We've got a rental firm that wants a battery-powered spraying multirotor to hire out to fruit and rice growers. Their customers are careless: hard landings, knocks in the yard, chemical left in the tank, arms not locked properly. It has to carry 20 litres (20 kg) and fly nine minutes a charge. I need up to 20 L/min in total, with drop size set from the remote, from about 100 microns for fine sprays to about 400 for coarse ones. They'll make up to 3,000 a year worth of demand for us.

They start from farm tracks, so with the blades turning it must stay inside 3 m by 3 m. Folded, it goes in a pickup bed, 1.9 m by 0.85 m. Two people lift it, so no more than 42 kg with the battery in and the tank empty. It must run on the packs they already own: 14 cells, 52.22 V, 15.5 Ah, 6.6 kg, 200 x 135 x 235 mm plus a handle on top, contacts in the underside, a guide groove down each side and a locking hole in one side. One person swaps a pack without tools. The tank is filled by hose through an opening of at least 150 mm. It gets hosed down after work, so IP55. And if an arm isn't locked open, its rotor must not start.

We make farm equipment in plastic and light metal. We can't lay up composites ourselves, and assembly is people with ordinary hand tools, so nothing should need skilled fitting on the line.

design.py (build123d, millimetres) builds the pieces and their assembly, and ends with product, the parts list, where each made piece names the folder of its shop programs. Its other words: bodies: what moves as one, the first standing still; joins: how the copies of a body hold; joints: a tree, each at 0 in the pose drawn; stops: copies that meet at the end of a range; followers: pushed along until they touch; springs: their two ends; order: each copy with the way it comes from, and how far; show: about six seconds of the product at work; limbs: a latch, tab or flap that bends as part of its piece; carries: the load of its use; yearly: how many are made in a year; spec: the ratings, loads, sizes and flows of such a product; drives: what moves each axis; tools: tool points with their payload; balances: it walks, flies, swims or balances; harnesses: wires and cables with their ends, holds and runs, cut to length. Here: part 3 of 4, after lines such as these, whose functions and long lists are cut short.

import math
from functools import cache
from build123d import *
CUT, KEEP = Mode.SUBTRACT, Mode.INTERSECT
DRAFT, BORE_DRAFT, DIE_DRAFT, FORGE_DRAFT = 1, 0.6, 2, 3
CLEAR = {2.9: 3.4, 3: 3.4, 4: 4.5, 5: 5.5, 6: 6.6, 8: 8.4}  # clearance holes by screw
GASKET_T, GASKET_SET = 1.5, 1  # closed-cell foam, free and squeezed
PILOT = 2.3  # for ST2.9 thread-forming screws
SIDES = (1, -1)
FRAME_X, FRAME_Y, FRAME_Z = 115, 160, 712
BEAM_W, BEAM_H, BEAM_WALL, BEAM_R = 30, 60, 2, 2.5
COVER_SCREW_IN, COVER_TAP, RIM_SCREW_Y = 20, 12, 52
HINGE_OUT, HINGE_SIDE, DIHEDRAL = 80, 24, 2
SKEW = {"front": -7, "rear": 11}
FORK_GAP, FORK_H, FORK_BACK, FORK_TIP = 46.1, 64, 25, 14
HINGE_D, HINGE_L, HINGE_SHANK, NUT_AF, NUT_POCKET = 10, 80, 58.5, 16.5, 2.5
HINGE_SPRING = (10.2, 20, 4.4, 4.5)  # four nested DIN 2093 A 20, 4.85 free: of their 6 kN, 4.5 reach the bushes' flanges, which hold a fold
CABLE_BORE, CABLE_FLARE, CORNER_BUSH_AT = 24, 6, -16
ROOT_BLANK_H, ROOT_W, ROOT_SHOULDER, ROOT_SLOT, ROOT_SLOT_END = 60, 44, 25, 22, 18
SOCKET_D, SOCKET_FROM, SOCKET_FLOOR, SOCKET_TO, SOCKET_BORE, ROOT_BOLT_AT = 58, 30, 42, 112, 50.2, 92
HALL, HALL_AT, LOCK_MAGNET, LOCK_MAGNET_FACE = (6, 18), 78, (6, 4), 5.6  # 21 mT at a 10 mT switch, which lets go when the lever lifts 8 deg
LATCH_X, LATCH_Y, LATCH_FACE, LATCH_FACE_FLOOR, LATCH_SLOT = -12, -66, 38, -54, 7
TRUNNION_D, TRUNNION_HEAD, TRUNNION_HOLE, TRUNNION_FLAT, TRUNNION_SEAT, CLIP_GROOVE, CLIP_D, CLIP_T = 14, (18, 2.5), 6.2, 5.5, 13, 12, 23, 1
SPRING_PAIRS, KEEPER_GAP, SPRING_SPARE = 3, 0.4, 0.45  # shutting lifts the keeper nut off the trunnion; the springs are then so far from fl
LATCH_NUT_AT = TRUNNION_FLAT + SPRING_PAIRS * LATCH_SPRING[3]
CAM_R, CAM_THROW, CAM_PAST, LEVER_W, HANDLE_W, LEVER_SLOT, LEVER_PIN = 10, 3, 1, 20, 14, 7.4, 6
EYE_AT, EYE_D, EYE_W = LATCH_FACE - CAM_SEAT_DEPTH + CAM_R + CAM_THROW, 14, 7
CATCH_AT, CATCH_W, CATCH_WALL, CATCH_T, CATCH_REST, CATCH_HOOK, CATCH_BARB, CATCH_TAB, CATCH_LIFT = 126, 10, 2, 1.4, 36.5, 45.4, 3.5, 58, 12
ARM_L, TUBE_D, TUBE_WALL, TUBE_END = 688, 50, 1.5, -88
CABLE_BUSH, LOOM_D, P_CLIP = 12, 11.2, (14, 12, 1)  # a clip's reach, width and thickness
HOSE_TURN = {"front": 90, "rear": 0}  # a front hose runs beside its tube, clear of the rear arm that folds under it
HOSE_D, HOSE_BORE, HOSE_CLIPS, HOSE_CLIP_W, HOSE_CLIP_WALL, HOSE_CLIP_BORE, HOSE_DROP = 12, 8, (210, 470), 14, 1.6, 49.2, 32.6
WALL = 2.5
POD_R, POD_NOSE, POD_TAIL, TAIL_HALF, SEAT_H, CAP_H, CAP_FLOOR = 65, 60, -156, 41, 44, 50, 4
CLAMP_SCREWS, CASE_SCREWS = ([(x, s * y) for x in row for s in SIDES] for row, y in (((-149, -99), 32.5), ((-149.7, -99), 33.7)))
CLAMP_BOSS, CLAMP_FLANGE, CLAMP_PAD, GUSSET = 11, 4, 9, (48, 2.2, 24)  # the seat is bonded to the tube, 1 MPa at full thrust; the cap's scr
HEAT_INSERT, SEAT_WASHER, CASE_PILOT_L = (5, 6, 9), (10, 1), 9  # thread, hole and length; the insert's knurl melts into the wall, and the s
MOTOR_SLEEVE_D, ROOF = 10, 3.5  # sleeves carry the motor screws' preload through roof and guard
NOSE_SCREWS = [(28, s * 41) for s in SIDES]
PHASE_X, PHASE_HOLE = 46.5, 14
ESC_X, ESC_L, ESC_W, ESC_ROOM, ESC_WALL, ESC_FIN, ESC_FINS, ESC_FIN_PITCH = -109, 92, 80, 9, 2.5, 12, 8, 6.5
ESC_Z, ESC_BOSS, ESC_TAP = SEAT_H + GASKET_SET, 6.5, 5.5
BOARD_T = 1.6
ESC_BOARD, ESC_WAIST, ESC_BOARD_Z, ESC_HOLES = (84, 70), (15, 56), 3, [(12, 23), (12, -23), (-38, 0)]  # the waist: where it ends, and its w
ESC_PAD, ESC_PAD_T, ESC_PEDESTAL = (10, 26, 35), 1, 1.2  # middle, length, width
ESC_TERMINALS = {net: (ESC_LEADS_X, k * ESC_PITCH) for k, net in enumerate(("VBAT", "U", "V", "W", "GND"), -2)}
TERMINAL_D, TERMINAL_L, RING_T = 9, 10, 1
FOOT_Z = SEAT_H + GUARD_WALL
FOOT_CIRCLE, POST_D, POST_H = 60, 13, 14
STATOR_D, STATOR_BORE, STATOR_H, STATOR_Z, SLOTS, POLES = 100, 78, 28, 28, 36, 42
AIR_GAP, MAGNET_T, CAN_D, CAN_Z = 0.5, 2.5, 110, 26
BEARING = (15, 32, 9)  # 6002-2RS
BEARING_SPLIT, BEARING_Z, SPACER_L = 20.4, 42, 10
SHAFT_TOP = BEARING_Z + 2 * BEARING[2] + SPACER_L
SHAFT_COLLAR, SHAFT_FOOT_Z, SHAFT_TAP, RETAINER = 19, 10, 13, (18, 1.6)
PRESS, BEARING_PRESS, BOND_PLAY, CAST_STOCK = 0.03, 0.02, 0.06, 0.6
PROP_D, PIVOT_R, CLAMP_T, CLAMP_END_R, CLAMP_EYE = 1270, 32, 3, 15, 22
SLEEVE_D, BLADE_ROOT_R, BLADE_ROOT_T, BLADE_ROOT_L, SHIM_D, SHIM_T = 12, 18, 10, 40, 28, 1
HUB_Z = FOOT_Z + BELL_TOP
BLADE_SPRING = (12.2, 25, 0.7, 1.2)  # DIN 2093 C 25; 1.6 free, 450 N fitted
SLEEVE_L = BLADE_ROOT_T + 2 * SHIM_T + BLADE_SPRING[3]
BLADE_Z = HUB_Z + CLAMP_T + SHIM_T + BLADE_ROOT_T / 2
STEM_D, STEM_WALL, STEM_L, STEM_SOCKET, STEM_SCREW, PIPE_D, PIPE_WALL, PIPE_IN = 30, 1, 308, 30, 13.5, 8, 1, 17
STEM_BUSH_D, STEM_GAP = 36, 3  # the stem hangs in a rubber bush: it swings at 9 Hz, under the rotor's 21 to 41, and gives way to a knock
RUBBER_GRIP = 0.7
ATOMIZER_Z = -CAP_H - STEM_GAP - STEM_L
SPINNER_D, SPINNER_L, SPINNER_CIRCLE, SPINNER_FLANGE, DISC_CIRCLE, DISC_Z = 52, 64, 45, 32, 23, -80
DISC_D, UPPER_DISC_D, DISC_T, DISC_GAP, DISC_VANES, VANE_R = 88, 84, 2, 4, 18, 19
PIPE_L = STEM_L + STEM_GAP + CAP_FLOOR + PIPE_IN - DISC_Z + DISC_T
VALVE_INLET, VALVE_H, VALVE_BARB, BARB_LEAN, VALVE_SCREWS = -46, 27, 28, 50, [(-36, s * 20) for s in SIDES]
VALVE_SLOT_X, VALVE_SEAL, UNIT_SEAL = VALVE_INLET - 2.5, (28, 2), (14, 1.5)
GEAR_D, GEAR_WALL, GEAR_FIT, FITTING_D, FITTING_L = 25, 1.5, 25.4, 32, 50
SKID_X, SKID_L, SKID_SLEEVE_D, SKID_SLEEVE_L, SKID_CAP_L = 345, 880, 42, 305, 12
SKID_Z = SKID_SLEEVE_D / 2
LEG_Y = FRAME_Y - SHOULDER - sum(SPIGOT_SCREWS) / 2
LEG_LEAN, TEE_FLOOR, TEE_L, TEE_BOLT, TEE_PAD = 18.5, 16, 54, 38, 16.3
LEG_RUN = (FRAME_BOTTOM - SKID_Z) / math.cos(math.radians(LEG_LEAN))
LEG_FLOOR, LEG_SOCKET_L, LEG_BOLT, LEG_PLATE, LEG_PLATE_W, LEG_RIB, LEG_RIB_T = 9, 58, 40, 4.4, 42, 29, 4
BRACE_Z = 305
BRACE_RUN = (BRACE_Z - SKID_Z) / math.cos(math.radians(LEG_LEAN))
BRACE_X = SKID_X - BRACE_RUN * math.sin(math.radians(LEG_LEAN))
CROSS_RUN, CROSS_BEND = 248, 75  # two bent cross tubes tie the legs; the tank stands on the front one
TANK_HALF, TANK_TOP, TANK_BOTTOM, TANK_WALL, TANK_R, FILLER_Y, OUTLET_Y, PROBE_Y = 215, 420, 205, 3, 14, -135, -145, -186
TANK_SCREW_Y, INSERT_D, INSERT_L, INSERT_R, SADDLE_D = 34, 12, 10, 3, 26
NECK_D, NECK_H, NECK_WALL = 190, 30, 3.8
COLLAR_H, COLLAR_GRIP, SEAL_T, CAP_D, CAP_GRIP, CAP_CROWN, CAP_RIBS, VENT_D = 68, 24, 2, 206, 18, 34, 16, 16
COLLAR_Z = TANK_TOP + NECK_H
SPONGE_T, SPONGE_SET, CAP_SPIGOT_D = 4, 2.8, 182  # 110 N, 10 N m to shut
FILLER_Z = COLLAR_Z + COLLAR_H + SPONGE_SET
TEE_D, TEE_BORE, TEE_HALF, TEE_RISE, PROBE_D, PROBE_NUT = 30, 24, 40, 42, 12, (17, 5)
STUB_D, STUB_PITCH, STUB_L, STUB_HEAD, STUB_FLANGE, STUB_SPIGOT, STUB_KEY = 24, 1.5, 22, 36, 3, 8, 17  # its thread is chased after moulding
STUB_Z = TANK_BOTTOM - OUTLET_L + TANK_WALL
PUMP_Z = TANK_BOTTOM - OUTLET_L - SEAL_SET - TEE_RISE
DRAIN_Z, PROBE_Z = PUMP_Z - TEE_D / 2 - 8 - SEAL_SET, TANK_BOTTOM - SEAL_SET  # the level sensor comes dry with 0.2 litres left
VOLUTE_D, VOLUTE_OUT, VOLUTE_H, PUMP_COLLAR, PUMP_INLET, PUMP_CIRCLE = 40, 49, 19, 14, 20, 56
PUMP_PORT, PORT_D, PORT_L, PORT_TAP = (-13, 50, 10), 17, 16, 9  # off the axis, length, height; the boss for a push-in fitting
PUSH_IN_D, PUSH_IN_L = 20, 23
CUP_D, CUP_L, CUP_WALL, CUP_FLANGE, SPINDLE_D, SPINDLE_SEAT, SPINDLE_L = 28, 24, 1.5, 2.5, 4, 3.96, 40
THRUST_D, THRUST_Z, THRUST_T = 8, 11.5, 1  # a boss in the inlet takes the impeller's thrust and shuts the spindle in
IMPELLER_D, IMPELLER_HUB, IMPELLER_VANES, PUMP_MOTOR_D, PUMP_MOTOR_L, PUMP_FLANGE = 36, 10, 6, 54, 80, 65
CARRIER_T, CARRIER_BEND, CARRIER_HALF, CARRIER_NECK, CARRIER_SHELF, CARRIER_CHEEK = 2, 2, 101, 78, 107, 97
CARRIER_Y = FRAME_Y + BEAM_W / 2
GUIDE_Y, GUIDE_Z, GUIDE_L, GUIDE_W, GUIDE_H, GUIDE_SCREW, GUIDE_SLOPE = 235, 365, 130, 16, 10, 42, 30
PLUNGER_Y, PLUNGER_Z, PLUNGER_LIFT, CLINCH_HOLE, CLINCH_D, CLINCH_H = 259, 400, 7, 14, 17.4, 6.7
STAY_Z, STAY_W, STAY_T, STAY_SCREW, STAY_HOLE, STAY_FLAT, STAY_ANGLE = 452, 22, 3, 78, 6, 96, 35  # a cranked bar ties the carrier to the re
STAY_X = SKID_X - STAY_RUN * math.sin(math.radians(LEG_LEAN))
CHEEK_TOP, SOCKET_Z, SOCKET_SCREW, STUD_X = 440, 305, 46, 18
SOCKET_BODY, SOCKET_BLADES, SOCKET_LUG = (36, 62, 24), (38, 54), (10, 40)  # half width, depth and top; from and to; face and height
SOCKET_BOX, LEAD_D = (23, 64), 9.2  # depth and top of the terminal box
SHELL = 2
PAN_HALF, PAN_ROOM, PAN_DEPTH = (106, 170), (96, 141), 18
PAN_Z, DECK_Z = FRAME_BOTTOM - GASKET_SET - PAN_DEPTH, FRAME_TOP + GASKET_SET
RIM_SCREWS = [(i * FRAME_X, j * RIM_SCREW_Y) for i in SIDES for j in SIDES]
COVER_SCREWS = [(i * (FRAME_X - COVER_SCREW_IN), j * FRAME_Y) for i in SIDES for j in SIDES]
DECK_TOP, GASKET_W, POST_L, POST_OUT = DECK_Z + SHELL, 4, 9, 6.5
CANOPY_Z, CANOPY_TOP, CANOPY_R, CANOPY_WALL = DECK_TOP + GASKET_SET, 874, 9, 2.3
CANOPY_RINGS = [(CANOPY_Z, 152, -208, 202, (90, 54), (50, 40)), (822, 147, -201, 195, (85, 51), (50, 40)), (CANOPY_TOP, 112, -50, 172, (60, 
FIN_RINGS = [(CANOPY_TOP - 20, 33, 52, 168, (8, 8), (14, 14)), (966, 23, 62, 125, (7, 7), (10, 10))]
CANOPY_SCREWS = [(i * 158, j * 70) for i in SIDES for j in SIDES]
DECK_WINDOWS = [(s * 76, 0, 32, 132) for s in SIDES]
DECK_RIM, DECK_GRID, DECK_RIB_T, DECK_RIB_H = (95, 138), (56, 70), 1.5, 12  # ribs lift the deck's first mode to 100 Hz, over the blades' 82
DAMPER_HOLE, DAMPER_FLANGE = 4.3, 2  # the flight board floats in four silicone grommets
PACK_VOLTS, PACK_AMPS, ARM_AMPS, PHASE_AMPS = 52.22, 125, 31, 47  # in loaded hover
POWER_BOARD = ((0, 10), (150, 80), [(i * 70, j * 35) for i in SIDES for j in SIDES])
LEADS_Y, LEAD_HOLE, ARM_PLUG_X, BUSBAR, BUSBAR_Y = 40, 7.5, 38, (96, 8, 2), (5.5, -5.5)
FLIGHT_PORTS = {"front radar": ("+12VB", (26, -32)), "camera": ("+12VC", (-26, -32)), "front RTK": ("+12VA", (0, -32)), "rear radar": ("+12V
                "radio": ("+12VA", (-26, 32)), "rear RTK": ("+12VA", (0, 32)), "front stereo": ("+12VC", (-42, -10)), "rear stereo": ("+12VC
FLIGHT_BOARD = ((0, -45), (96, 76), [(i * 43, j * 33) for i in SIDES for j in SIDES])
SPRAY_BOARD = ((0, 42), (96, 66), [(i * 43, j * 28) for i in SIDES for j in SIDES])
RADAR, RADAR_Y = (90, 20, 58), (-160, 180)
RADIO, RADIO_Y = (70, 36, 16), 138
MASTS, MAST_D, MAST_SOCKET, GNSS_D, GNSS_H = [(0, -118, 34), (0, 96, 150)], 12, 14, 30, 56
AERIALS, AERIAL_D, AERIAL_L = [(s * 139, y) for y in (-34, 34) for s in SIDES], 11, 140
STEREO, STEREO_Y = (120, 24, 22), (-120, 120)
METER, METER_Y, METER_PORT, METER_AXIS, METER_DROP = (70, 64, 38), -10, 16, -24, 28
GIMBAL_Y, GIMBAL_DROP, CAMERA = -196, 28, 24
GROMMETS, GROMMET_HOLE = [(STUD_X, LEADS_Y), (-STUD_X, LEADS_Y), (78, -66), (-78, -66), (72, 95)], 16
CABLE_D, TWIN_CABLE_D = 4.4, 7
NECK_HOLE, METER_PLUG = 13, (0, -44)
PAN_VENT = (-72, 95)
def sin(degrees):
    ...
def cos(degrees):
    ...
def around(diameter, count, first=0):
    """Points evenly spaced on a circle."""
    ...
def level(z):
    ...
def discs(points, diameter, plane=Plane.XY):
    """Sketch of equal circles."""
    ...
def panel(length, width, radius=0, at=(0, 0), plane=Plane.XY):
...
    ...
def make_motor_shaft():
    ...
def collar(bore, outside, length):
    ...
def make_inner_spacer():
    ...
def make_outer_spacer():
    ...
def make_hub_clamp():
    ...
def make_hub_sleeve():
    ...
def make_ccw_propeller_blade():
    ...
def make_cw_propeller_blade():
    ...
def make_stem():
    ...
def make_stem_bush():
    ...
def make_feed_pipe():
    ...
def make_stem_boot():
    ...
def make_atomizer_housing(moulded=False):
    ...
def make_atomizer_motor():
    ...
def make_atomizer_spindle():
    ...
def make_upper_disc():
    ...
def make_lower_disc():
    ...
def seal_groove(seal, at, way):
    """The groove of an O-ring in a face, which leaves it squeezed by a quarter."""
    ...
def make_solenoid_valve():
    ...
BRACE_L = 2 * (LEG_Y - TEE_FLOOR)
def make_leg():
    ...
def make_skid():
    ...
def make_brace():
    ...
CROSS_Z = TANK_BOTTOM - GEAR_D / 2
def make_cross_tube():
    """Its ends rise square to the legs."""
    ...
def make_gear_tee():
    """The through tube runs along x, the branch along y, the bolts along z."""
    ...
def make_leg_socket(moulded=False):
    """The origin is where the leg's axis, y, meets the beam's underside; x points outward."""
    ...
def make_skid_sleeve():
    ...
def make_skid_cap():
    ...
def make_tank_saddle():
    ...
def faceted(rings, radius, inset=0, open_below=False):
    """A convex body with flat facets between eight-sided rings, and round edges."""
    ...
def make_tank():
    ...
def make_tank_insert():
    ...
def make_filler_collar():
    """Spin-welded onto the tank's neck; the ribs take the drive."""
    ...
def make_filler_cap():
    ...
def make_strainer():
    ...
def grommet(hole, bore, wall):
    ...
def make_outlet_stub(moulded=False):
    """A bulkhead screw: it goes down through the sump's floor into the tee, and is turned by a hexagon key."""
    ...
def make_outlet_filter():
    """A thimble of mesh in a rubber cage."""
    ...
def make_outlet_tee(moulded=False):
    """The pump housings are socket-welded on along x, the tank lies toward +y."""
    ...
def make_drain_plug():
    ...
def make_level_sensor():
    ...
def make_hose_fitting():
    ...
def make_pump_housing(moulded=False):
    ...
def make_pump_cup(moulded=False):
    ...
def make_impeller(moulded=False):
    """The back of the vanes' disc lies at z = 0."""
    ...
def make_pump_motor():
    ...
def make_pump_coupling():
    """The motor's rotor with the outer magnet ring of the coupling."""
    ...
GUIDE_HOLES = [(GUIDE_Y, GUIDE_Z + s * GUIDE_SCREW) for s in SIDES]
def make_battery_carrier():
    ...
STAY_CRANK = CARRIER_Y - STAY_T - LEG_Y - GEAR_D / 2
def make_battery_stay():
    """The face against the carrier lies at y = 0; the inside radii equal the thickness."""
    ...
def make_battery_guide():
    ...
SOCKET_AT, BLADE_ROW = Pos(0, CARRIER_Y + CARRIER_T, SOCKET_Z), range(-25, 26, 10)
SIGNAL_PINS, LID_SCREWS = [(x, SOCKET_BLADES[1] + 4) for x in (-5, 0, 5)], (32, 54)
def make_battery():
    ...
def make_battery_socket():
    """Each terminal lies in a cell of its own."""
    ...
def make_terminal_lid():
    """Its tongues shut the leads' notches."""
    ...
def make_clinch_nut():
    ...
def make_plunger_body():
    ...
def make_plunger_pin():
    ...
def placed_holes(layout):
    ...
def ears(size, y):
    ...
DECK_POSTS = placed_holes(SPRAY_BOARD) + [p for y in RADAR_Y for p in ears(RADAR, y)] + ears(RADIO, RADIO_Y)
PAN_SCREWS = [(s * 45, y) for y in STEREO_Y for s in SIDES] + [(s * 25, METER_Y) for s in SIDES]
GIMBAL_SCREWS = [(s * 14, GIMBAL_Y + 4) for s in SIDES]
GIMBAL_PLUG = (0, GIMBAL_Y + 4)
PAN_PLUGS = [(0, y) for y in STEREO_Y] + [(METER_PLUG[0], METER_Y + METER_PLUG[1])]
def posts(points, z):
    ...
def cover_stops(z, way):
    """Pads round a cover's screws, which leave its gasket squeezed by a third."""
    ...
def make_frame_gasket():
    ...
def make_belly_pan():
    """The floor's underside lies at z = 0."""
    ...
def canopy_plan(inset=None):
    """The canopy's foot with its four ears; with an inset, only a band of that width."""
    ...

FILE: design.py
def make_deck():
    with BuildPart() as part:
        extrude(canopy_plan(), SHELL)
        posts(placed_holes(FLIGHT_BOARD) + DECK_POSTS, SHELL)
        cover_stops(0, -1)
        peg(Z * SHELL, Z, 4.2, MAST_SOCKET, BORE_DRAFT)  # the sprue, cut level with the mast sockets
        (rim_x, rim_y), (grid_x, grid_y) = DECK_RIM, DECK_GRID
        for s in SIDES:
            along = [(0, 2 * rim_y, s * x, 0) for x in (rim_x, grid_x)] + [(0, rim_y - grid_y, 0, s * (rim_y + grid_y) / 2)]
            for length, width, x, y in along + [(2 * rim_x, 0, 0, s * y) for y in (rim_y, grid_y)]:
                extrude(downward(panel(length + DECK_RIB_T, width + DECK_RIB_T, at=(x, y))), DECK_RIB_H, taper=BORE_DRAFT)
        extrude(discs(CANOPY_SCREWS, POST_OUT, level(SHELL)), CANOPY_Z - DECK_TOP)  # stops that leave the gasket squeezed by a third
        for x, y, _ in MASTS:
            peg((x, y, SHELL), Z, MAST_D + 5, MAST_SOCKET, DRAFT)
            peg((x, y, SHELL), Z, MAST_D + 0.1, MAST_SOCKET, -BORE_DRAFT, CUT)
        for x, y, width, length in DECK_WINDOWS:
            extrude(panel(width, length, 10, (x, y)), SHELL, mode=CUT)
        for points, size in ((CANOPY_SCREWS, CLEAR[2.9]), (AERIALS, 6.5), (GIMBAL_SCREWS, CLEAR[3]), ([GIMBAL_PLUG], NECK_HOLE)):
            extrude(discs(points, size), 2 * SHELL, both=True, mode=CUT)
    return part.part


def canopy_gasket_plan():
    band = canopy_plan(GASKET_W)
    with BuildSketch() as plan:
        add(band)
        with Locations(*CANOPY_SCREWS):
            Circle((POST_OUT + 0.5) / 2, mode=CUT)
    return plan.sketch


def make_canopy_gasket():
    return gasket(canopy_gasket_plan())


def make_canopy():
    with BuildPart() as part:
        add(faceted(CANOPY_RINGS, CANOPY_R, open_below=True))
        add(faceted(FIN_RINGS, 6))
        split(bisect_by=level(CANOPY_Z), keep=Keep.TOP)
        extrude(canopy_plan().moved(Pos(0, 0, CANOPY_Z)), SHELL)
        add(faceted(CANOPY_RINGS, CANOPY_R, CANOPY_WALL, open_below=True), mode=CUT)
        add(faceted(FIN_RINGS, 6, CANOPY_WALL), mode=CUT)
        for x, y in CANOPY_SCREWS:
            peg((x, y, CANOPY_Z), Z, POST_OUT, POST_L + 1, DRAFT)
            peg((x, y, CANOPY_Z), Z, PILOT + 0.05, POST_L - 1, BORE_DRAFT, CUT)
    return part.part


def make_power_board():
    return board(*POWER_BOARD[1:], [(s * STUD_X, LEADS_Y - POWER_BOARD[0][1]) for s in SIDES], LEAD_HOLE)


def make_busbar():
    with BuildPart() as part:
        extrude(panel(*BUSBAR[:2], 2), BUSBAR[2])
    return part.part


def make_flight_board():
    return board(*FLIGHT_BOARD[1:], hole=DAMPER_HOLE)


def make_spray_board():
    return board(*SPRAY_BOARD[1:])


def make_short_mast():
    return pipe(MAST_D, 1, MASTS[0][2])


def make_tall_mast():
    return pipe(MAST_D, 1, MASTS[1][2])


def module(size):
    """A sealed box with two screw ears."""
    with BuildPart() as part:
        extrude(panel(*size[:2], 4), size[2])
        fillet(part.edges().group_by(Axis.Z)[-1], 2)
        extrude(panel(size[0] + 20, 10, 4), BOARD_T)
        extrude(discs(ears(size, 0), CLEAR[2.9]), BOARD_T, mode=CUT)
    return part.part


def make_rtk_antenna():
    with BuildPart() as part:
        revolve(section([(0, 0), (MAST_D / 2 + 0.05, 0), (MAST_D / 2 + 0.05, -10), (GNSS_D / 2, -10), (GNSS_D / 2, 6), (GNSS_D / 2 - 2, GNSS_H - 10, 5), (0, GNSS_H - 10)]))
    return part.part


def make_radio_aerial():
    with BuildPart() as part:
        revolve(section([(0, 10), (3, 10), (3, 0), (AERIAL_D / 2 + 1, 0), (AERIAL_D / 2 + 1, -25), (AERIAL_D / 2, -28), (AERIAL_D / 2 - 1, -AERIAL_L, 3), (0, -AERIAL_L)]))
    return part.part


def make_stereo_camera():
    with BuildPart() as part:
        extrude(panel(*STEREO[:2], 5), -STEREO[2])
        peg(ORIGIN, Z, NECK_HOLE - 0.4, 6)
        for side in SIDES:
            peg((side * 42, 0, -STEREO[2] / 2), -Y, 14, STEREO[1] / 2 + 3)
        extrude(discs([(x, 0) for x, _ in PAN_SCREWS[:2]], 3), -7, mode=CUT)
        seal_groove(UNIT_SEAL, ORIGIN, -Z)
    return part.part


def make_flow_meter():
    """Two channels, each with an inlet below and two outlets at its side, all push-in sockets."""
    with BuildPart() as part:
        extrude(panel(*METER[:2], 6), -METER[2])
        extrude(panel(22, 36, 6, (METER_PLUG[0], METER_PLUG[1] + 6)), -12)
        peg((*METER_PLUG, 0), Z, NECK_HOLE - 0.4, 6)
        for side in SIDES:
            for y, way, reach in ((0, -Z, METER_DROP), (METER_PORT, X * side, METER[0] / 2), (-METER_PORT, X * side, METER[0] / 2)):
                mouth = Vector(side * METER_PORT, y, METER_AXIS) + way * reach
                peg(mouth, -way, PUSH_IN_D, PUSH_IN_L)
                peg(mouth, -way, HOSE_BORE, reach, mode=CUT)
            peg((side * METER_PORT, -METER_PORT - 6, METER_AXIS), Y, 9, 2 * METER_PORT + 12, mode=CUT)
        extrude(discs([(x, 0) for x, _ in PAN_SCREWS[-2:]], 3), -7, mode=CUT)
        seal_groove(UNIT_SEAL, (*METER_PLUG, 0), -Z)
    return part.part


def make_gimbal_motor():
    with BuildPart() as part:
        extrude(panel(56, 22, 4, (0, 4)), -7)
        block((CAMERA / 2 + 0.5, 27), (-6, 10), (-GIMBAL_DROP, -6))
        peg((CAMERA / 2 + 0.5, 0, -GIMBAL_DROP), X, 24, 15)
        peg((0, 4, 0), Z, NECK_HOLE - 0.4, 6)
        peg((0, 0, -GIMBAL_DROP), X, 6.1, 24, mode=CUT)
        peg((16.9, 0, -GIMBAL_DROP), X, 16.5, 6.2, mode=CUT)
        extrude(discs([(x, 4) for x, _ in GIMBAL_SCREWS], 3), -6.5, mode=CUT)
        seal_groove(UNIT_SEAL, Y * 4, -Z)
    return part.part


def make_gimbal_camera():
    with BuildPart() as part:
        Box(CAMERA, CAMERA, CAMERA)
        fillet(part.edges().filter_by(Axis.X), 6)
        peg(ORIGIN, -Y, 14, CAMERA / 2 + 6)
        peg(ORIGIN, X, 6, 23)
        peg(X * 17, X, 16, 6)
    return part.part


# ---------------------------------------------------------------- standard parts
HEADS = {"ISO4762": {3: (5.5, 3), 5: (8.5, 5), 6: (10, 6)}, "ISO7380": {3: (5.7, 1.65), 4: (7.6, 2.2), 5: (9.5, 2.75), 6: (10.5, 3.3), 8: (14, 4.4)}, "TAPPING": {2.9: (5.5, 2.4)}}


def screw(standard, size, length):
    across, high = HEADS[standard][size]
    with BuildPart() as part:
        peg(ORIGIN, Z, across, high)
        fillet(part.edges().sort_by(Axis.Z)[-1], high * (0.1 if standard == "ISO4762" else 0.7))
        with BuildSketch(level(high)):
            RegularPolygon(size * 0.33, 6)
        extrude(amount=-high / 2, mode=CUT)
        peg(ORIGIN, -Z, size, length)
    return part.part


def nut(size, flats, high, insert=0):
    with BuildPart() as part:
        with BuildSketch():
            RegularPolygon(flats / 2, 6, major_radius=False)
            Circle(size / 2, mode=CUT)
        extrude(amount=high)
        if insert:
            revolve(ring(size, flats - 1, high, high + insert))
    return part.part


def make_seat_insert():
    with BuildPart() as part:
        revolve(ring(*HEAT_INSERT[:2], -HEAT_INSERT[2], 0))
    return part.part


def make_seat_screw():
    with BuildPart() as part:
        peg(ORIGIN, Z, *SEAT_WASHER)
        with Locations((0, 0, SEAT_WASHER[1])):
            add(screw("ISO4762", 5, 20))
    return part.part


def o_ring(bore, cord):
    with BuildPart() as part:
        Torus((bore + cord) / 2, cord / 2)
    return part.part


# ---------------------------------------------------------------- where things stand
FLIP = Rot(180, 0, 0)


def facing(point, way):
    """A place whose z points along a direction."""
    return Plane(point, z_dir=way).location


def spot(place, x=0, y=0, z=0):
    return [round(v, 3) for v in (place * Pos(x, y, z)).position]


def heading(place, x=0, y=0, z=0):
    return [round(v, 6) for v in ((place * Pos(x, y, z)).position - place.position).normalized()]


class Arm:
    """The frames of one arm. Hand 1 folds to its left and carries a counter-clockwise rotor."""

    def __init__(self, number, name, sx, sy, azimuth):
        self.n, self.name, self.sx, self.sy = number, name, sx, sy
        self.end, self.hand = "front" if sy < 0 else "rear", -sx * sy
        bearing = math.degrees(math.atan2(sy, sx))
        self.turn = azimuth - bearing
        self.corner = Pos(sx * FRAME_X, sy * FRAME_Y, FRAME_Z) * Rot(0, 0, bearing)
        self.hinge = self.corner * fork_frame(self.end, self.hand)
        self.root = self.corner * Pos(HINGE_OUT, 0, 0) * Rot(0, -DIHEDRAL, 0)
        self.trunnion = self.hinge * Pos(LATCH_X, self.hand * LATCH_Y, 0)
        self.eye = self.hinge * Pos(EYE_AT, self.hand * LATCH_Y, 0) * Rot(90 - 90 * self.hand, 0, 0)
        self.sensor = self.root * sensor_seat(self.end, self.hand).location
        self.catch = self.root * Plane(X * CATCH_AT, Y * -self.hand, X * -self.hand * SKEW[self.end]).location
        self.clips = [self.root * Pos(x, 0, 0) * Rot(-self.hand * HOSE_TURN[self.end], 0, 0) for x in HOSE_CLIPS]
        self.pod = self.root * Pos(ARM_L, 0, 0)
        self.lens = self.pod * Pos(POD_NOSE - WALL - 0.4, 0, 0) * Rot(0, 90, 0)
        self.esc = self.pod * Pos(ESC_X, 0, ESC_Z)
        self.terminals = {net: self.esc * Pos(x, y, ESC_BOARD_Z) for net, (x, y) in ESC_TERMINALS.items()}
        self.motor = self.pod * Pos(0, 0, FOOT_Z)
        self.hub = self.pod * Pos(0, 0, HUB_Z) * Rot(0, 0, self.turn)
        self.blades = [self.hub * Rot(0, 0, a) * Pos(PIVOT_R, 0, BLADE_Z - HUB_Z) for a in (0, 180)]
        self.valve = self.pod * Pos(0, 0, CAP_FLOOR - CAP_H)
        self.atomizer = self.pod * Pos(0, 0, ATOMIZER_Z)

    def one(self, piece):
        return f"{piece}-{self.n}"

    def own(self, *pieces, count=1):
        """This arm's copies of pieces."""
        return [f"{piece}-{(self.n - 1) * count + k + 1}" for piece in pieces for k in range(count)]


ARMS = [Arm(1, "Front right", 1, -1, 38), Arm(2, "Front left", -1, -1, 108), Arm(3, "Rear left", -1, 1, 72), Arm(4, "Rear right", 1, 1, 42)]
QUARTERS = [(a.sx, a.sy) for a in ARMS]


def leg_way(sx):
    return Vector(-sx * sin(LEG_LEAN), 0, cos(LEG_LEAN))


def leg_normal(sx):
    return Vector(sx * cos(LEG_LEAN), 0, sin(LEG_LEAN))


def on_leg(sx, sy, run):
    return Vector(sx * SKID_X, sy * LEG_Y, SKID_Z) + leg_way(sx) * run


def tee_place(point, branch, bolt):
    return Plane(point, x_dir=branch.cross(bolt), z_dir=bolt).location


GEAR_TEES = [tee_place(on_leg(sx, sy, 0), leg_way(sx), leg_normal(sx)) for sx, sy in QUARTERS] + [tee_place(on_leg(sx, sy, BRACE_RUN), Y * -sy, leg_normal(sx)) for sx, sy in QUARTERS]
GEAR_TEES += [tee_place(on_leg(sx, sy, CROSS_RUN), -leg_normal(sx), Y * sy) for sx, sy in QUARTERS]
LEG_SOCKETS = [Plane(on_leg(sx, sy, LEG_RUN), x_dir=leg_normal(sx), z_dir=Y * -sx).location for sx, sy in QUARTERS]
GEAR_BOLTS = [tee * Pos(0, y, 0) for tee in GEAR_TEES for y in (0, TEE_BOLT)] + [facing(on_leg(sx, sy, LEG_RUN - LEG_BOLT), Y * sy) for sx, sy in QUARTERS]
TANK_SEATS = [Plane((sx * TANK_HALF, sy * TANK_SCREW_Y, BRACE_Z), x_dir=Z, z_dir=X * sx).location for sx, sy in QUARTERS]
TANK_HEAD = BRACE_X + GEAR_D / 2 - TANK_HALF
COVER_FACE = DECK_TOP - FRAME_Z
P_CLIPS = [Plane((sx * (FRAME_X - COVER_SCREW_IN), sy * FRAME_Y, FRAME_Z - COVER_FACE), x_dir=(sx * cos(20), -sy * sin(20), 0), z_dir=-Z).location for sx, sy in QUARTERS]
P_CLIPS += [seat * Pos(0, 0, TANK_HEAD) * Rot(0, 0, -90 * s) for s, seat in zip(SIDES, TANK_SEATS)]
PUMPS = [Plane((s * TEE_HALF, OUTLET_Y, PUMP_Z), x_dir=Z * -s, z_dir=X * s).location for s in SIDES]
CUPS = [pump * Pos(0, 0, VOLUTE_H) for pump in PUMPS]
PUMP_OUTLETS = [pump * facing(PUMP_PORT, Y) for pump in PUMPS]
FILLER, OUTLET, PROBE = (Pos(0, y, 0) for y in (FILLER_Y, OUTLET_Y, PROBE_Y))
PLUNGER = facing((CARRIER_HALF + CARRIER_T + CLINCH_H, PLUNGER_Y, PLUNGER_Z), X)
STUDS = [(SOCKET_AT * Pos(s * STUD_X, *SOCKET_LUG)).position for s in SIDES]
CAMERA_AT = Pos(0, GIMBAL_Y, DECK_Z - GIMBAL_DROP)
POWER_Z, POST_Z = PAN_Z + SHELL + POST_L, DECK_TOP + POST_L
FLIGHT_Z = POST_Z + DAMPER_FLANGE
BEARING_LEVELS = (BEARING_Z, BEARING_Z + BEARING[2] + SPACER_L)

if __name__ == "__main__":
    long_beam, short_beam, hinge_bush, hinge_bolt = make_long_beam(), make_short_beam(), make_hinge_bush(), make_hinge_bolt()
    latch_trunnion, trunnion_clip, latch_link, latch_lever = make_latch_trunnion(), make_trunnion_clip(), make_latch_link(), make_latch_lever()
    arm_tube, hose_clip, motor_seat, seat_cap, motor_guard = make_arm_tube(), make_hose_clip(), make_motor_seat(), make_seat_cap(), make_motor_guard()
    light_lens, arm_light, controller_case, controller_board, thermal_pad = make_light_lens(), make_arm_light(), make_controller_case(), make_controller_board(), make_thermal_pad()
    stator_carrier, stator_core, stator_winding, magnet_ring = make_stator_carrier(), make_motor_stator(), make_stator_winding(), make_rotor_magnets()
    back_iron, rotor_bell, motor_shaft, inner_spacer, outer_spacer = make_back_iron(), make_rotor_bell(), make_motor_shaft(), make_inner_spacer(), make_outer_spacer()
    inner_ring, outer_ring = collar(BEARING[0], BEARING_SPLIT, BEARING[2]), collar(BEARING_SPLIT + 0.1, BEARING[1], BEARING[2])
    hub_clamp, hub_sleeve, ccw_blade, cw_blade = make_hub_clamp(), make_hub_sleeve(), make_ccw_propeller_blade(), make_cw_propeller_blade()
    stem, feed_pipe, stem_boot, atomizer_housing, solenoid_valve = make_stem(), make_feed_pipe(), make_stem_boot(), make_atomizer_housing(), make_solenoid_valve()
    atomizer_motor, atomizer_spindle, upper_disc, lower_disc = make_atomizer_motor(), make_atomizer_spindle(), make_upper_disc(), make_lower_disc()
    leg, skid, brace, gear_tee, leg_socket = make_leg(), make_skid(), make_brace(), make_gear_tee(), make_leg_socket()
    skid_sleeve, skid_cap, tank_saddle, tank_insert = make_skid_sleeve(), make_skid_cap(), make_tank_saddle(), make_tank_insert()
    pump_housing, pump_cup, impeller, pump_motor, pump_coupling = make_pump_housing(), make_pump_cup(), make_impeller(), make_pump_motor(), make_pump_coupling()
    battery_guide, radar, rtk_antenna, radio_aerial, stereo_camera = make_battery_guide(), module(RADAR), make_rtk_antenna(), make_radio_aerial(), make_stereo_camera()
    lever_pin, spindle, shaft_washer, blade_washer = collar(LEVER_PIN - 2.2, LEVER_PIN + PRESS, LEVER_W), collar(0, SPINDLE_D, SPINDLE_L), collar(6.4, *RETAINER), collar(SLEEVE_D + 0.2, SHIM_D, SHIM_T)

    filler_seal, impeller_magnet, pump_seal = collar(CAP_SPIGOT_D - RUBBER_GRIP, NECK_D + 1, SPONGE_T), collar(IMPELLER_HUB + 0.2, 23, 16), o_ring(VOLUTE_D, 2)
    busbar, p_clip, cable_bush, cable_grommet = make_busbar(), make_p_clip(), collar(LOOM_D, CABLE_BORE + RUBBER_GRIP, CABLE_BUSH), grommet(GROMMET_HOLE, LEAD_D, SHELL)
    latch_spring, blade_spring, thrust_washer = make_latch_spring(), disc_spring(*BLADE_SPRING), collar(SPINDLE_D + 0.2, THRUST_D, THRUST_T)
    arm_sensor, lock_magnet, hinge_spring, front_catch, rear_catch = collar(0, *HALL), collar(0, *LOCK_MAGNET), disc_spring(*HINGE_SPRING), make_front_latch_catch(), make_rear_latch_catch()
    seat_gasket, controller_gasket, frame_gasket, controller_terminal = make_seat_gasket(), make_controller_gasket(), make_frame_gasket(), make_controller_terminal()
    stem_bush, cross_tube, hose_fitting, motor_sleeve = make_stem_bush(), make_cross_tube(), make_hose_fitting(), make_motor_sleeve()
    phase_grommet, lead_grommet, board_damper, vent_valve = grommet(PHASE_HOLE, LOOM_D, ROOF), grommet(GROMMET_HOLE, CABLE_D, SHELL), grommet(DAMPER_HOLE, 3, BOARD_T), grommet(VENT_D, 7, WALL)
    valve_seal, unit_seal, sensor_seal = o_ring(*VALVE_SEAL), o_ring(*UNIT_SEAL), collar(PROBE_D + 0.2, PROBE_D + 6, SEAL_T)
    m5_insert, seat_screw = make_seat_insert(), make_seat_screw()
    m3x8, m3x12, m3x16, m3x6 = (screw("ISO7380", 3, length) for length in (8, 12, 16, 6))
    m5x12, m5x35, m5x40, m6x20, m8x30 = (screw("ISO7380", *size) for size in ((5, 12), (5, 35), (5, 40), (6, 20), (8, 30)))
    m4x8, m6x8 = screw("ISO7380", 4, 8), screw("ISO7380", 6, 8)
    m5x55, m5x65, m6x12 = (screw("ISO4762", *size) for size in ((5, 55), (5, 65), (6, 12)))
    st_9, st_13, st_19 = (screw("TAPPING", 2.9, length) for length in (9.5, 13, 19))
    m5_nut, m6_nut, m6_locknut, m10_nut = nut(5, 8, 4.7, 1.5), nut(6, 10, 3), nut(6, 10, 5.2, 1.8), nut(10, 16, 8.4, 3)

    assembly = Compound(children=[
        ARMS[0].corner * make_front_right_corner(),  # Front right corner-1
        ARMS[1].corner * make_front_left_corner(),  # Front left corner-1
        ARMS[2].corner * make_rear_left_corner(),  # Rear left corner-1
        ARMS[3].corner * make_rear_right_corner(),  # Rear right corner-1
        *[Pos(s * FRAME_X, 0, FRAME_Z) * Rot(0, 0, -90 * s) * long_beam for s in SIDES],  # Long beam
        *[Pos(0, -s * FRAME_Y, FRAME_Z) * Rot(0, 0, 90 + 90 * s) * short_beam for s in SIDES],  # Short beam
        *[facing((x, y, FRAME_Z), Y * y) * m6x20 for y in (-CARRIER_Y, CARRIER_Y + CARRIER_T) for x in beam_holes(FRAME_X)],  # Beam screw
        ARMS[0].root * make_front_right_root(),  # Front right root-1
        ARMS[1].root * make_front_left_root(),  # Front left root-1
        ARMS[2].root * make_rear_left_root(),  # Rear left root-1
        ARMS[3].root * make_rear_right_root(),  # Rear right root-1
        *[a.hinge * facing(Z * s * ROOT_W / 2, Z * s) * hinge_bush for a in ARMS for s in SIDES],  # Hinge bush
        *[a.hinge * Pos(0, 0, FORK_H / 2 - NUT_POCKET) * hinge_bolt for a in ARMS],  # Hinge bolt
        *[a.hinge * Pos(0, 0, -FORK_H / 2) * FLIP * hinge_spring for a in ARMS],  # Hinge spring
        *[a.hinge * Pos(0, 0, -FORK_H / 2 - HINGE_SPRING[3]) * FLIP * m10_nut for a in ARMS],  # Hinge nut
        *[a.sensor * arm_sensor for a in ARMS],  # Arm sensor
        *[a.eye * MAGNET_SEAT.location * lock_magnet for a in ARMS],  # Sensor magnet
        *[a.trunnion * latch_trunnion for a in ARMS],  # Latch trunnion
        *[a.trunnion * Pos(0, 0, -FORK_H / 2 - 0.12 - CLIP_T) * Rot(0, 0, 90 * a.hand) * trunnion_clip for a in ARMS],  # Trunnion clip
        *[a.eye * latch_link for a in ARMS],  # Latch link
        *[a.trunnion * facing(X * -TRUNNION_FLAT, -X) * latch_spring for a in ARMS],  # Latch spring
        *[a.trunnion * facing(X * -LATCH_NUT_AT, -X) * m6_locknut for a in ARMS],  # Latch nut
        *[a.trunnion * facing(X * (TRUNNION_D / 2 + KEEPER_GAP), X) * m6_locknut for a in ARMS],  # Keeper nut
        *[a.eye * latch_lever for a in ARMS],  # Latch lever
        *[a.eye * Pos(0, 0, -LEVER_W / 2) * lever_pin for a in ARMS],  # Lever pin
        *[a.root * Pos(SOCKET_FLOOR, 0, 0) * Rot(0, 90, 0) * arm_tube for a in ARMS],  # Arm tube
        *[place * cable_bush for place in [a.root * facing(X * SOCKET_FLOOR, -X) for a in ARMS] + [a.corner * facing(X * CORNER_BUSH_AT, X) for a in ARMS]],  # Cable bush
        *[a.catch * front_catch for a in ARMS[:2]],  # Front latch catch
        *[a.catch * rear_catch for a in ARMS[2:]],  # Rear latch catch
        *[a.root * Pos(ROOT_BOLT_AT, 0, SOCKET_D / 2) * m5x65 for a in ARMS],  # Root bolt
        *[a.root * Pos(ROOT_BOLT_AT, 0, -SOCKET_D / 2) * FLIP * m5_nut for a in ARMS],  # Root nut
        *[place * Plane.YZ.location * hose_clip for a in ARMS for place in a.clips],  # Hose clip
        *[a.pod * motor_seat for a in ARMS],  # Motor seat
        *[a.pod * seat_cap for a in ARMS],  # Seat cap
        *[a.pod * side * seat_gasket for a in ARMS for side in (Location(), Pos(0, 0, GASKET_T) * FLIP)],  # Seat gasket
        *[a.pod * Pos(x, y, GASKET_SET) * FLIP * m5_insert for a in ARMS for x, y in CLAMP_SCREWS],  # Seat insert
        *[a.pod * Pos(x, y, -CLAMP_PAD) * FLIP * seat_screw for a in ARMS for x, y in CLAMP_SCREWS],  # Seat screw
        *[a.pod * Pos(x, y, -WALL) * FLIP * st_9 for a in ARMS for x, y in NOSE_SCREWS],  # Nose screw
        *[a.pod * Pos(0, 0, SEAT_H) * motor_guard for a in ARMS],  # Motor guard
        *[a.lens * light_lens for a in ARMS],  # Light lens
        *[a.lens * arm_light for a in ARMS],  # Arm light
        *[a.esc * controller_case for a in ARMS],  # Controller case
        *[a.esc * Pos(0, 0, -GASKET_T) * controller_gasket for a in ARMS],  # Controller gasket
        *[a.esc * Pos(x, y, ESC_ROOM + ESC_WALL) * st_19 for a in ARMS for x, y in esc_screws()],  # Case screw
        *[a.esc * Pos(0, 0, ESC_BOARD_Z) * controller_board for a in ARMS],  # Controller board
        *[place * controller_terminal for a in ARMS for place in a.terminals.values()],  # Controller terminal
        *[place * Pos(0, 0, -TERMINAL_L - RING_T) * FLIP * m4x8 for a in ARMS for place in a.terminals.values()],  # Terminal screw
        *[a.esc * Pos(ESC_PAD[0], 0, ESC_ROOM - ESC_PEDESTAL) * thermal_pad for a in ARMS],  # Thermal pad
        *[a.esc * Pos(x, y, ESC_BOARD_Z) * FLIP * m3x6 for a in ARMS for x, y in ESC_HOLES],  # Controller screw
        *[a.motor * stator_carrier for a in ARMS],  # Stator carrier
        *[a.pod * Pos(x, y, SEAT_H - ROOF) * motor_sleeve for a in ARMS for x, y in around(FOOT_CIRCLE, 4, 45)],  # Motor sleeve
        *[a.pod * Pos(x, y, SEAT_H - ROOF - RETAINER[1]) * FLIP * m6x20 for a in ARMS for x, y in around(FOOT_CIRCLE, 4, 45)],  # Motor screw
        *[a.pod * Pos(PHASE_X, 0, SEAT_H - ROOF) * phase_grommet for a in ARMS],  # Phase grommet
        *[a.motor * Pos(0, 0, STATOR_Z) * stator_core for a in ARMS],  # Motor stator
        *[a.motor * Pos(0, 0, STATOR_Z) * stator_winding for a in ARMS],  # Stator winding
        *[a.motor * motor_shaft for a in ARMS],  # Motor shaft
        *[a.motor * facing(Z * z, Z * s) * shaft_washer for a in ARMS for z, s in ((SHAFT_FOOT_Z - 0.5, -1), (SHAFT_TOP, 1))],  # Shaft washer
        *[a.motor * facing(Z * (z + s * RETAINER[1]), Z * s) * m6x12 for a in ARMS for z, s in ((SHAFT_FOOT_Z - 0.5, -1), (SHAFT_TOP, 1))],  # Shaft screw
        *[a.motor * Pos(0, 0, z) * inner_ring for a in ARMS for z in BEARING_LEVELS],  # Bearing inner ring
        *[a.motor * Pos(0, 0, z) * outer_ring for a in ARMS for z in BEARING_LEVELS],  # Bearing outer ring
        *[a.motor * Pos(0, 0, BEARING_Z + BEARING[2]) * inner_spacer for a in ARMS],  # Inner spacer
        *[a.motor * Pos(0, 0, BEARING_Z + BEARING[2]) * outer_spacer for a in ARMS],  # Outer spacer
        *[a.hub * rotor_bell for a in ARMS],  # Rotor bell
        *[a.motor * Pos(0, 0, CAN_Z) * back_iron for a in ARMS],  # Back iron
        *[a.motor * Pos(0, 0, STATOR_Z) * magnet_ring for a in ARMS],  # Rotor magnets
        *[a.hub * Pos(0, 0, z) * hub_clamp for a in ARMS for z in (0, CLAMP_T + SLEEVE_L)],  # Hub clamp
        *[a.hub * Pos(x, y, CLAMP_T) * hub_sleeve for a in ARMS for x, y in around(2 * PIVOT_R, 4)],  # Hub sleeve
        *[a.hub * Pos(x, y, 2 * CLAMP_T + SLEEVE_L) * m8x30 for a in ARMS for x, y in around(2 * PIVOT_R, 4)],  # Hub screw
        *[b * Pos(0, 0, z) * blade_washer for a in ARMS for b in a.blades for z in (-BLADE_ROOT_T / 2 - SHIM_T, BLADE_ROOT_T / 2)],  # Friction washer
        *[b * Pos(0, 0, BLADE_ROOT_T / 2 + SHIM_T) * blade_spring for a in ARMS for b in a.blades],  # Blade spring
        *[b * ccw_blade for a in ARMS if a.hand > 0 for b in a.blades],  # CCW propeller blade
        *[b * cw_blade for a in ARMS if a.hand < 0 for b in a.blades],  # CW propeller blade
        *[a.valve * solenoid_valve for a in ARMS],  # Solenoid valve
        *[a.valve * Pos(VALVE_SLOT_X, 0, VALVE_SEAL[1] / 4) * valve_seal for a in ARMS],  # Valve seal
        *[a.valve * Pos(x, y, -CAP_FLOOR) * FLIP * m3x8 for a in ARMS for x, y in VALVE_SCREWS],  # Valve screw
        *[a.valve * Pos(0, 0, PIPE_IN - PIPE_L) * feed_pipe for a in ARMS],  # Feed pipe
        *[a.atomizer * stem for a in ARMS],  # Stem
        *[a.atomizer * Pos(0, 0, STEM_L - 2 * STEM_SCREW) * stem_bush for a in ARMS],  # Stem bush
        *[a.pod * Pos(0, 0, -CAP_H) * stem_boot for a in ARMS],  # Stem boot
        *[a.atomizer * facing((0, bore / 2 + WALL + 0.25, z), Y) * st_9 for a in ARMS for bore, z in ((STEM_BUSH_D, STEM_L - STEM_SCREW), (STEM_D, STEM_SCREW))],  # Stem screw
        *[a.atomizer * atomizer_housing for a in ARMS],  # Atomizer housing
        *[a.atomizer * atomizer_motor for a in ARMS],  # Atomizer motor
        *[a.atomizer * atomizer_spindle for a in ARMS],  # Atomizer spindle
        *[a.atomizer * Pos(x, y, 0) * m3x8 for a in ARMS for x, y in around(SPINNER_CIRCLE, 2)],  # Atomizer screw
        *[a.atomizer * Pos(0, 0, DISC_Z) * upper_disc for a in ARMS],  # Upper disc
        *[a.atomizer * Pos(0, 0, DISC_Z - DISC_T - DISC_GAP) * lower_disc for a in ARMS],  # Lower disc
        *[a.atomizer * Pos(x, y, DISC_Z - 2 * DISC_T - DISC_GAP) * FLIP * m3x12 for a in ARMS for x, y in around(DISC_CIRCLE, 3)],  # Disc screw
        *[place * leg_socket for place in LEG_SOCKETS],  # Leg socket
        *[facing((s * (FRAME_X + BEAM_W / 2 + LEG_PLATE - 0.08), y, FRAME_Z), X * s) * m6x20 for s in SIDES for y in beam_holes(FRAME_Y)],  # Leg screw
        *[Plane(on_leg(sx, sy, TEE_FLOOR), x_dir=leg_normal(sx), z_dir=leg_way(sx)).location * leg for sx, sy in QUARTERS],  # Leg
        *[Plane((s * SKID_X, -SKID_L / 2, SKID_Z), x_dir=leg_normal(s), z_dir=Y).location * skid for s in SIDES],  # Skid
        *[Plane((s * BRACE_X, -s * BRACE_L / 2, BRACE_Z), x_dir=leg_normal(s), z_dir=Y * s).location * brace for s in SIDES],  # Brace
        *[Pos(0, -s * LEG_Y, CROSS_Z) * Rot(90, 0, 0) * cross_tube for s in SIDES],  # Cross tube
        *[place * gear_tee for place in GEAR_TEES],  # Gear tee
        *[place * Pos(0, 0, TEE_PAD) * m5x40 for place in GEAR_BOLTS],  # Gear bolt
        *[place * Pos(0, 0, -TEE_PAD) * FLIP * m5_nut for place in GEAR_BOLTS],  # Gear nut
        *[facing((sx * SKID_X, sy * SKID_L / 2, SKID_Z), Y * -sy) * skid_sleeve for sx, sy in QUARTERS],  # Skid sleeve
        *[facing((sx * SKID_X, sy * SKID_L / 2, SKID_Z), Y * sy) * skid_cap for sx, sy in QUARTERS],  # Skid cap
        Location() * make_tank(),  # Tank-1
        *[seat * tank_insert for seat in TANK_SEATS],  # Tank insert
        *[seat * tank_saddle for seat in TANK_SEATS],  # Tank saddle
        *[seat * Pos(0, 0, TANK_HEAD + P_CLIP[2] * (k < 2)) * m5x55 for k, seat in enumerate(TANK_SEATS)],  # Tank screw
        *[place * p_clip for place in P_CLIPS],  # P-clip
        FILLER * Pos(0, 0, COLLAR_Z) * make_filler_collar(),  # Filler collar-1
        FILLER * Pos(0, 0, FILLER_Z - SPONGE_T) * filler_seal,  # Filler seal-1
        FILLER * Pos(0, 0, COLLAR_Z + WALL) * make_strainer(),  # Strainer-1
        FILLER * Pos(0, 0, FILLER_Z) * make_filler_cap(),  # Filler cap-1
        *[place * vent_valve for place in (FILLER * Pos(0, 0, FILLER_Z + CAP_CROWN - WALL), Pos(*PAN_VENT, PAN_Z))],  # Vent valve
        OUTLET * Pos(0, 0, PUMP_Z + TEE_RISE) * collar(STUB_D + 0.2, STUB_HEAD, SEAL_T),  # Outlet seal-1
        OUTLET * Pos(0, 0, STUB_Z) * make_outlet_stub(),  # Outlet stub-1
        OUTLET * Pos(0, 0, STUB_Z + STUB_FLANGE) * make_outlet_filter(),  # Outlet filter-1
        OUTLET * Pos(0, 0, PUMP_Z) * Rot(90, 0, 0) * make_outlet_tee(),  # Outlet tee-1
        *[place * sensor_seal for place in (PROBE * Pos(0, 0, PROBE_Z), OUTLET * Pos(0, 0, DRAIN_Z))],  # Sensor seal
        PROBE * Pos(0, 0, PROBE_Z) * FLIP * make_level_sensor(),  # Level sensor-1
        PROBE * Pos(0, 0, TANK_BOTTOM + TANK_WALL) * nut(PROBE_D, *PROBE_NUT),  # Sensor nut-1
        OUTLET * Pos(0, 0, DRAIN_Z) * FLIP * make_drain_plug(),  # Drain plug-1
        *[pump * pump_housing for pump in PUMPS],  # Pump housing
        *[place * hose_fitting for place in PUMP_OUTLETS],  # Hose fitting
        *[cup * Pos(0, 0, -0.8) * pump_seal for cup in CUPS],  # Pump seal
        *[cup * pump_cup for cup in CUPS],  # Pump cup
        *[cup * Pos(0, 0, CUP_L + 6 - SPINDLE_L) * spindle for cup in CUPS],  # Pump spindle
        *[pump * Pos(0, 0, THRUST_Z) * thrust_washer for pump in PUMPS],  # Thrust washer
        *[cup * Pos(0, 0, -4.1) * impeller for cup in CUPS],  # Impeller
        *[cup * Pos(0, 0, 4) * impeller_magnet for cup in CUPS],  # Impeller magnet
        *[cup * Pos(0, 0, CUP_FLANGE) * pump_motor for cup in CUPS],  # Pump motor
        *[cup * Pos(0, 0, CUP_FLANGE) * pump_coupling for cup in CUPS],  # Pump coupling
        *[pump * Pos(x, y, PUMP_PORT[2]) * FLIP * m3x16 for pump in PUMPS for x, y in around(PUMP_CIRCLE, 4)],  # Pump screw
        Location() * make_battery_carrier(),  # Battery carrier-1
        Pos(0, CARRIER_Y, STAY_Z) * make_battery_stay(),  # Battery stay-1
        *[facing((s * STAY_SCREW, CARRIER_Y + CARRIER_T, STAY_Z), Y) * m5x12 for s in SIDES],  # Stay screw
        *[facing((s * STAY_X, LEG_Y - GEAR_D / 2, STAY_Z), -Y) * m5x35 for s in SIDES],  # Stay bolt
        *[facing((s * x, y, STAY_Z), way) * m5_nut for x, y, way in ((STAY_SCREW, CARRIER_Y - STAY_T, -Y), (STAY_X, CARRIER_Y - STAY_CRANK, Y)) for s in SIDES],  # Stay nut
        *[Plane((s * CARRIER_HALF, GUIDE_Y, GUIDE_Z), x_dir=Z, z_dir=X * -s).location * battery_guide for s in SIDES],  # Battery guide
        *[facing((s * (CARRIER_HALF + CARRIER_T), y, z), X * s) * st_9 for s in SIDES for y, z in GUIDE_HOLES],  # Guide screw
        SOCKET_AT * make_battery_socket(),  # Battery socket-1
        *[facing((s * SOCKET_SCREW, CARRIER_Y, SOCKET_Z), -Y) * m5x12 for s in SIDES],  # Socket screw
        *[facing(stud + Y * 2 * RING_T, Y) * m6x8 for stud in STUDS],  # Lug screw
        SOCKET_AT * make_terminal_lid(),  # Terminal lid-1
        *[SOCKET_AT * facing((0, SOCKET_BOX[0] + SHELL, z), Y) * m3x8 for z in LID_SCREWS],  # Lid screw
        PLUNGER * make_clinch_nut(),  # Clinch nut-1
        PLUNGER * make_plunger_body(),  # Plunger body-1
        PLUNGER * make_plunger_pin(),  # Plunger pin-1
        Location() * make_battery(),  # Battery-1
        Pos(0, 0, PAN_Z) * make_belly_pan(),  # Belly pan-1
        Pos(0, 0, DECK_Z) * make_deck(),  # Deck-1
        *[Pos(0, 0, z) * frame_gasket for z in (DECK_Z - GASKET_T, PAN_Z + PAN_DEPTH)],  # Frame gasket
        *[facing((x, y, FRAME_Z + s * (COVER_FACE + P_CLIP[2] * (s < 0))), Z * s) * m5x12 for s in SIDES for x, y in COVER_SCREWS],  # Cover screw
        *[facing((x, y, FRAME_Z + s * COVER_FACE), Z * s) * st_9 for s in SIDES for x, y in RIM_SCREWS],  # Rim screw
        *[Pos(x, y, PAN_Z) * cable_grommet for x, y in GROMMETS[:2]],  # Grommet
        Pos(*GROMMETS[2], PAN_Z) * grommet(GROMMET_HOLE, TWIN_CABLE_D, SHELL),  # Twin grommet-1
        *[Pos(x, y, PAN_Z) * lead_grommet for x, y in GROMMETS[3:]],  # Lead grommet
        Pos(*POWER_BOARD[0], POWER_Z) * make_power_board(),  # Power board-1
        *[Pos(0, POWER_BOARD[0][1] + y, POWER_Z - BUSBAR[2]) * busbar for y in BUSBAR_Y],  # Busbar
        Pos(*FLIGHT_BOARD[0], FLIGHT_Z) * make_flight_board(),  # Flight board-1
        *[Pos(x, y, FLIGHT_Z) * board_damper for x, y in placed_holes(FLIGHT_BOARD)],  # Board damper
        *[Pos(x, y, FLIGHT_Z + BOARD_T + DAMPER_FLANGE) * st_13 for x, y in placed_holes(FLIGHT_BOARD)],  # Damper screw
        Pos(*SPRAY_BOARD[0], POST_Z) * make_spray_board(),  # Spray board-1
        *[Pos(x, y, z + BOARD_T) * st_9 for points, z in ((placed_holes(POWER_BOARD), POWER_Z), (DECK_POSTS, POST_Z)) for x, y in points],  # Board screw
        *[Pos(0, y, POST_Z) * radar for y in RADAR_Y],  # Radar
        Pos(0, RADIO_Y, POST_Z) * module(RADIO),  # Radio module-1
        Pos(*MASTS[0][:2], DECK_TOP) * make_short_mast(),  # Short mast-1
        Pos(*MASTS[1][:2], DECK_TOP) * make_tall_mast(),  # Tall mast-1
        *[Pos(x, y, DECK_TOP + length) * rtk_antenna for x, y, length in MASTS],  # RTK antenna
        *[Pos(x, y, DECK_Z) * radio_aerial for x, y in AERIALS],  # Radio aerial
        *[Pos(x, y, DECK_TOP) * m6_nut for x, y in AERIALS],  # Aerial nut
        *[Pos(0, y, PAN_Z) * Rot(0, 0, 180 * (y > 0)) * stereo_camera for y in STEREO_Y],  # Stereo camera
        Pos(0, METER_Y, PAN_Z) * make_flow_meter(),  # Flow meter-1
        Pos(0, GIMBAL_Y, DECK_Z) * make_gimbal_motor(),  # Gimbal motor-1
        CAMERA_AT * make_gimbal_camera(),  # Gimbal camera-1
        *[Pos(x, y, z - UNIT_SEAL[1] / 4) * unit_seal for points, z in ((PAN_PLUGS, PAN_Z), ([GIMBAL_PLUG], DECK_Z)) for x, y in points],  # Unit seal
        *[Pos(x, y, z) * m3x8 for points, z in ((PAN_SCREWS, PAN_Z + SHELL), (GIMBAL_SCREWS, DECK_TOP)) for x, y in points],  # Sensor screw
        Pos(0, 0, DECK_TOP) * make_canopy_gasket(),  # Canopy gasket-1
        Location() * make_canopy(),  # Canopy-1
        *[Pos(x, y, DECK_Z) * FLIP * st_9 for x, y in CANOPY_SCREWS],  # Canopy screw
    ])


# Rails
#   VBAT      battery (its own fuse, short-circuit cut-out and power button), 52.22 V, 125 A (352 A for seconds): 25 mm2 leads to the power board, 31 A (88 A) to each arm behind 125 A, on XT90 and AWG10
#   VSPRAY    VBAT behind 7 A: spray board, which feeds each pump behind 3 A and makes 12 V for flow meter and level sensor
#   +12VA B C three step-downs on the power board behind 2 A, 1 A each: A flight board, RTK and radio; B radars; C cameras
#   VSPIN     VBAT behind 7 A on each controller board, which also makes 12 V for its gate drivers, light and valve
# Drivers and inputs
#   rotor motors   three-phase bridge of the arm's controller board, 47 A (124 A for seconds), capped at 2,460 rpm, back-EMF sensing, "Phases"; commands on CAN, "Arm supply"
#   atomizers      own drivers, PWM from the controller board, "Atomizer lead"; valves and lights on its low-side switches, "Pod"
#   pumps          own drivers, PWM from the spray board, "Pump lead"; flow meter and level sensor on its inputs
#   sensors        radars, stereo cameras, gimbal, RTK and battery on the flight board's second CAN bus; radio on its serial port
#   arm sensors    on the controller boards, which start no rotor until its arm's lever is shut
#   FPV camera     to the radio's encoder, "Video lead"
# The battery's six blades, three to a pole, and three signal pins meet floating contacts in the socket; its off-centre grooves let it in one way only.
# There is no stop button on an aircraft: the controllers stop when commands cease, and the valves shut without power.
HOSE = {"kind": "black PU hose 12x8", "d": HOSE_D, "from": "a", "to": "b"}
CAN_PAIR = (("CANH", "yellow"), ("CANL", "green"))
BAY_Z, LOOM_Z = FRAME_Z - 4, POST_Z + 26


def listed(vector):
    return [round(v, 3) for v in vector]


def on_board(copy, number, **more):
    return {"board": copy, "ref": f"J{number}", **more}


def plugged(copy, by, at, out, row=None, **more):
    return {"on": copy, "by": by, "at": listed(at), "out": listed(out), **({"row": listed(row)} if row else {}), **more}


def stuck(copy, at, along, by="tape"):
    return {"by": by, "on": copy, "at": listed(at), "along": listed(along)}


def tied(copy, at, along):
    return {"tie": copy, "at": listed(at), "along": listed(along)}


def clipped(number):
    place = P_CLIPS[number - 1]
    return {"by": f"P-clip-{number}", "at": spot(place, *CLIP_EYE), "along": heading(place, y=1)}


def harness(name, after, ends, holds, *runs, **conductors):
    return {"name": name, "after": after, "ends": ends, "holds": holds, "runs": list(runs), **conductors}


def twisted(*via):
    return {"via": list(via), "cover": "twisted"}


def sleeved(*via):
    return {"via": list(via), "cover": "sleeve"}


def pin_to_pin(nets, size, amps, feeds=1, ends="ab"):
    """Wires between like pins of two ends: the feeds, their return, then signals."""
    colours = ["red", "orange", "violet"][:feeds] + ["black", "yellow", "green"]
    loads = [amps] * feeds + [amps * feeds, 0.05, 0.05]
    return [[net, *(f"{end}.{k}" for end in ends), f"{size} {colour}", load] for k, (net, colour, load) in enumerate(zip(nets, colours, loads), 1)]


def sensor(port, unit, amps, holds, *via, below=False):
    rail, number = FLIGHT_PORTS[port][0], list(FLIGHT_PORTS).index(port) + 2
    nets = [rail, "GND", *(("TX", "RX") if port == "radio" else ("SCANH", "SCANL"))]
    ends = {"a": on_board("Flight board-1", number, **KEYED, **(ON_DECK if below else {})), "b": unit | KEYED}
    return harness(f"{port[0].upper()}{port[1:]} lead", "@pan" if below else "@avionics", ends, holds, twisted("a", *via, "b"), wires=pin_to_pin(nets, "AWG28 silicone", amps))


ON_DECK, GH, KEYED = {"after": "@avionics"}, "JST GH 4", {"keyed": "lead length and label"}
HARNESSES = [harness(f"Battery {pole}", "@pan", {"a": on_board("Power board-1", ref, out=[0, 0, -1]), "b": plugged("Battery socket-1", "ring M6", stud, Z, Y)},
                     {"bar": stuck("Battery carrier-1", (stud.X, CARRIER_Y + CARRIER_T + 4.7, CHEEK_TOP + 12), -Z)},
                     ["a", 285, [stud.X, LEADS_Y, PAN_Z - 30], [stud.X, CARRIER_Y, CHEEK_TOP + 60], "bar", 99, "b"], wires=[[net, "a.1", "b.1", f"25 mm2 silicone {colour}", PACK_AMPS]])
             for stud, (pole, ref, net, colour) in zip(STUDS, (("minus", 12, "GND", "black"), ("plus", 1, "VBAT", "red")))]
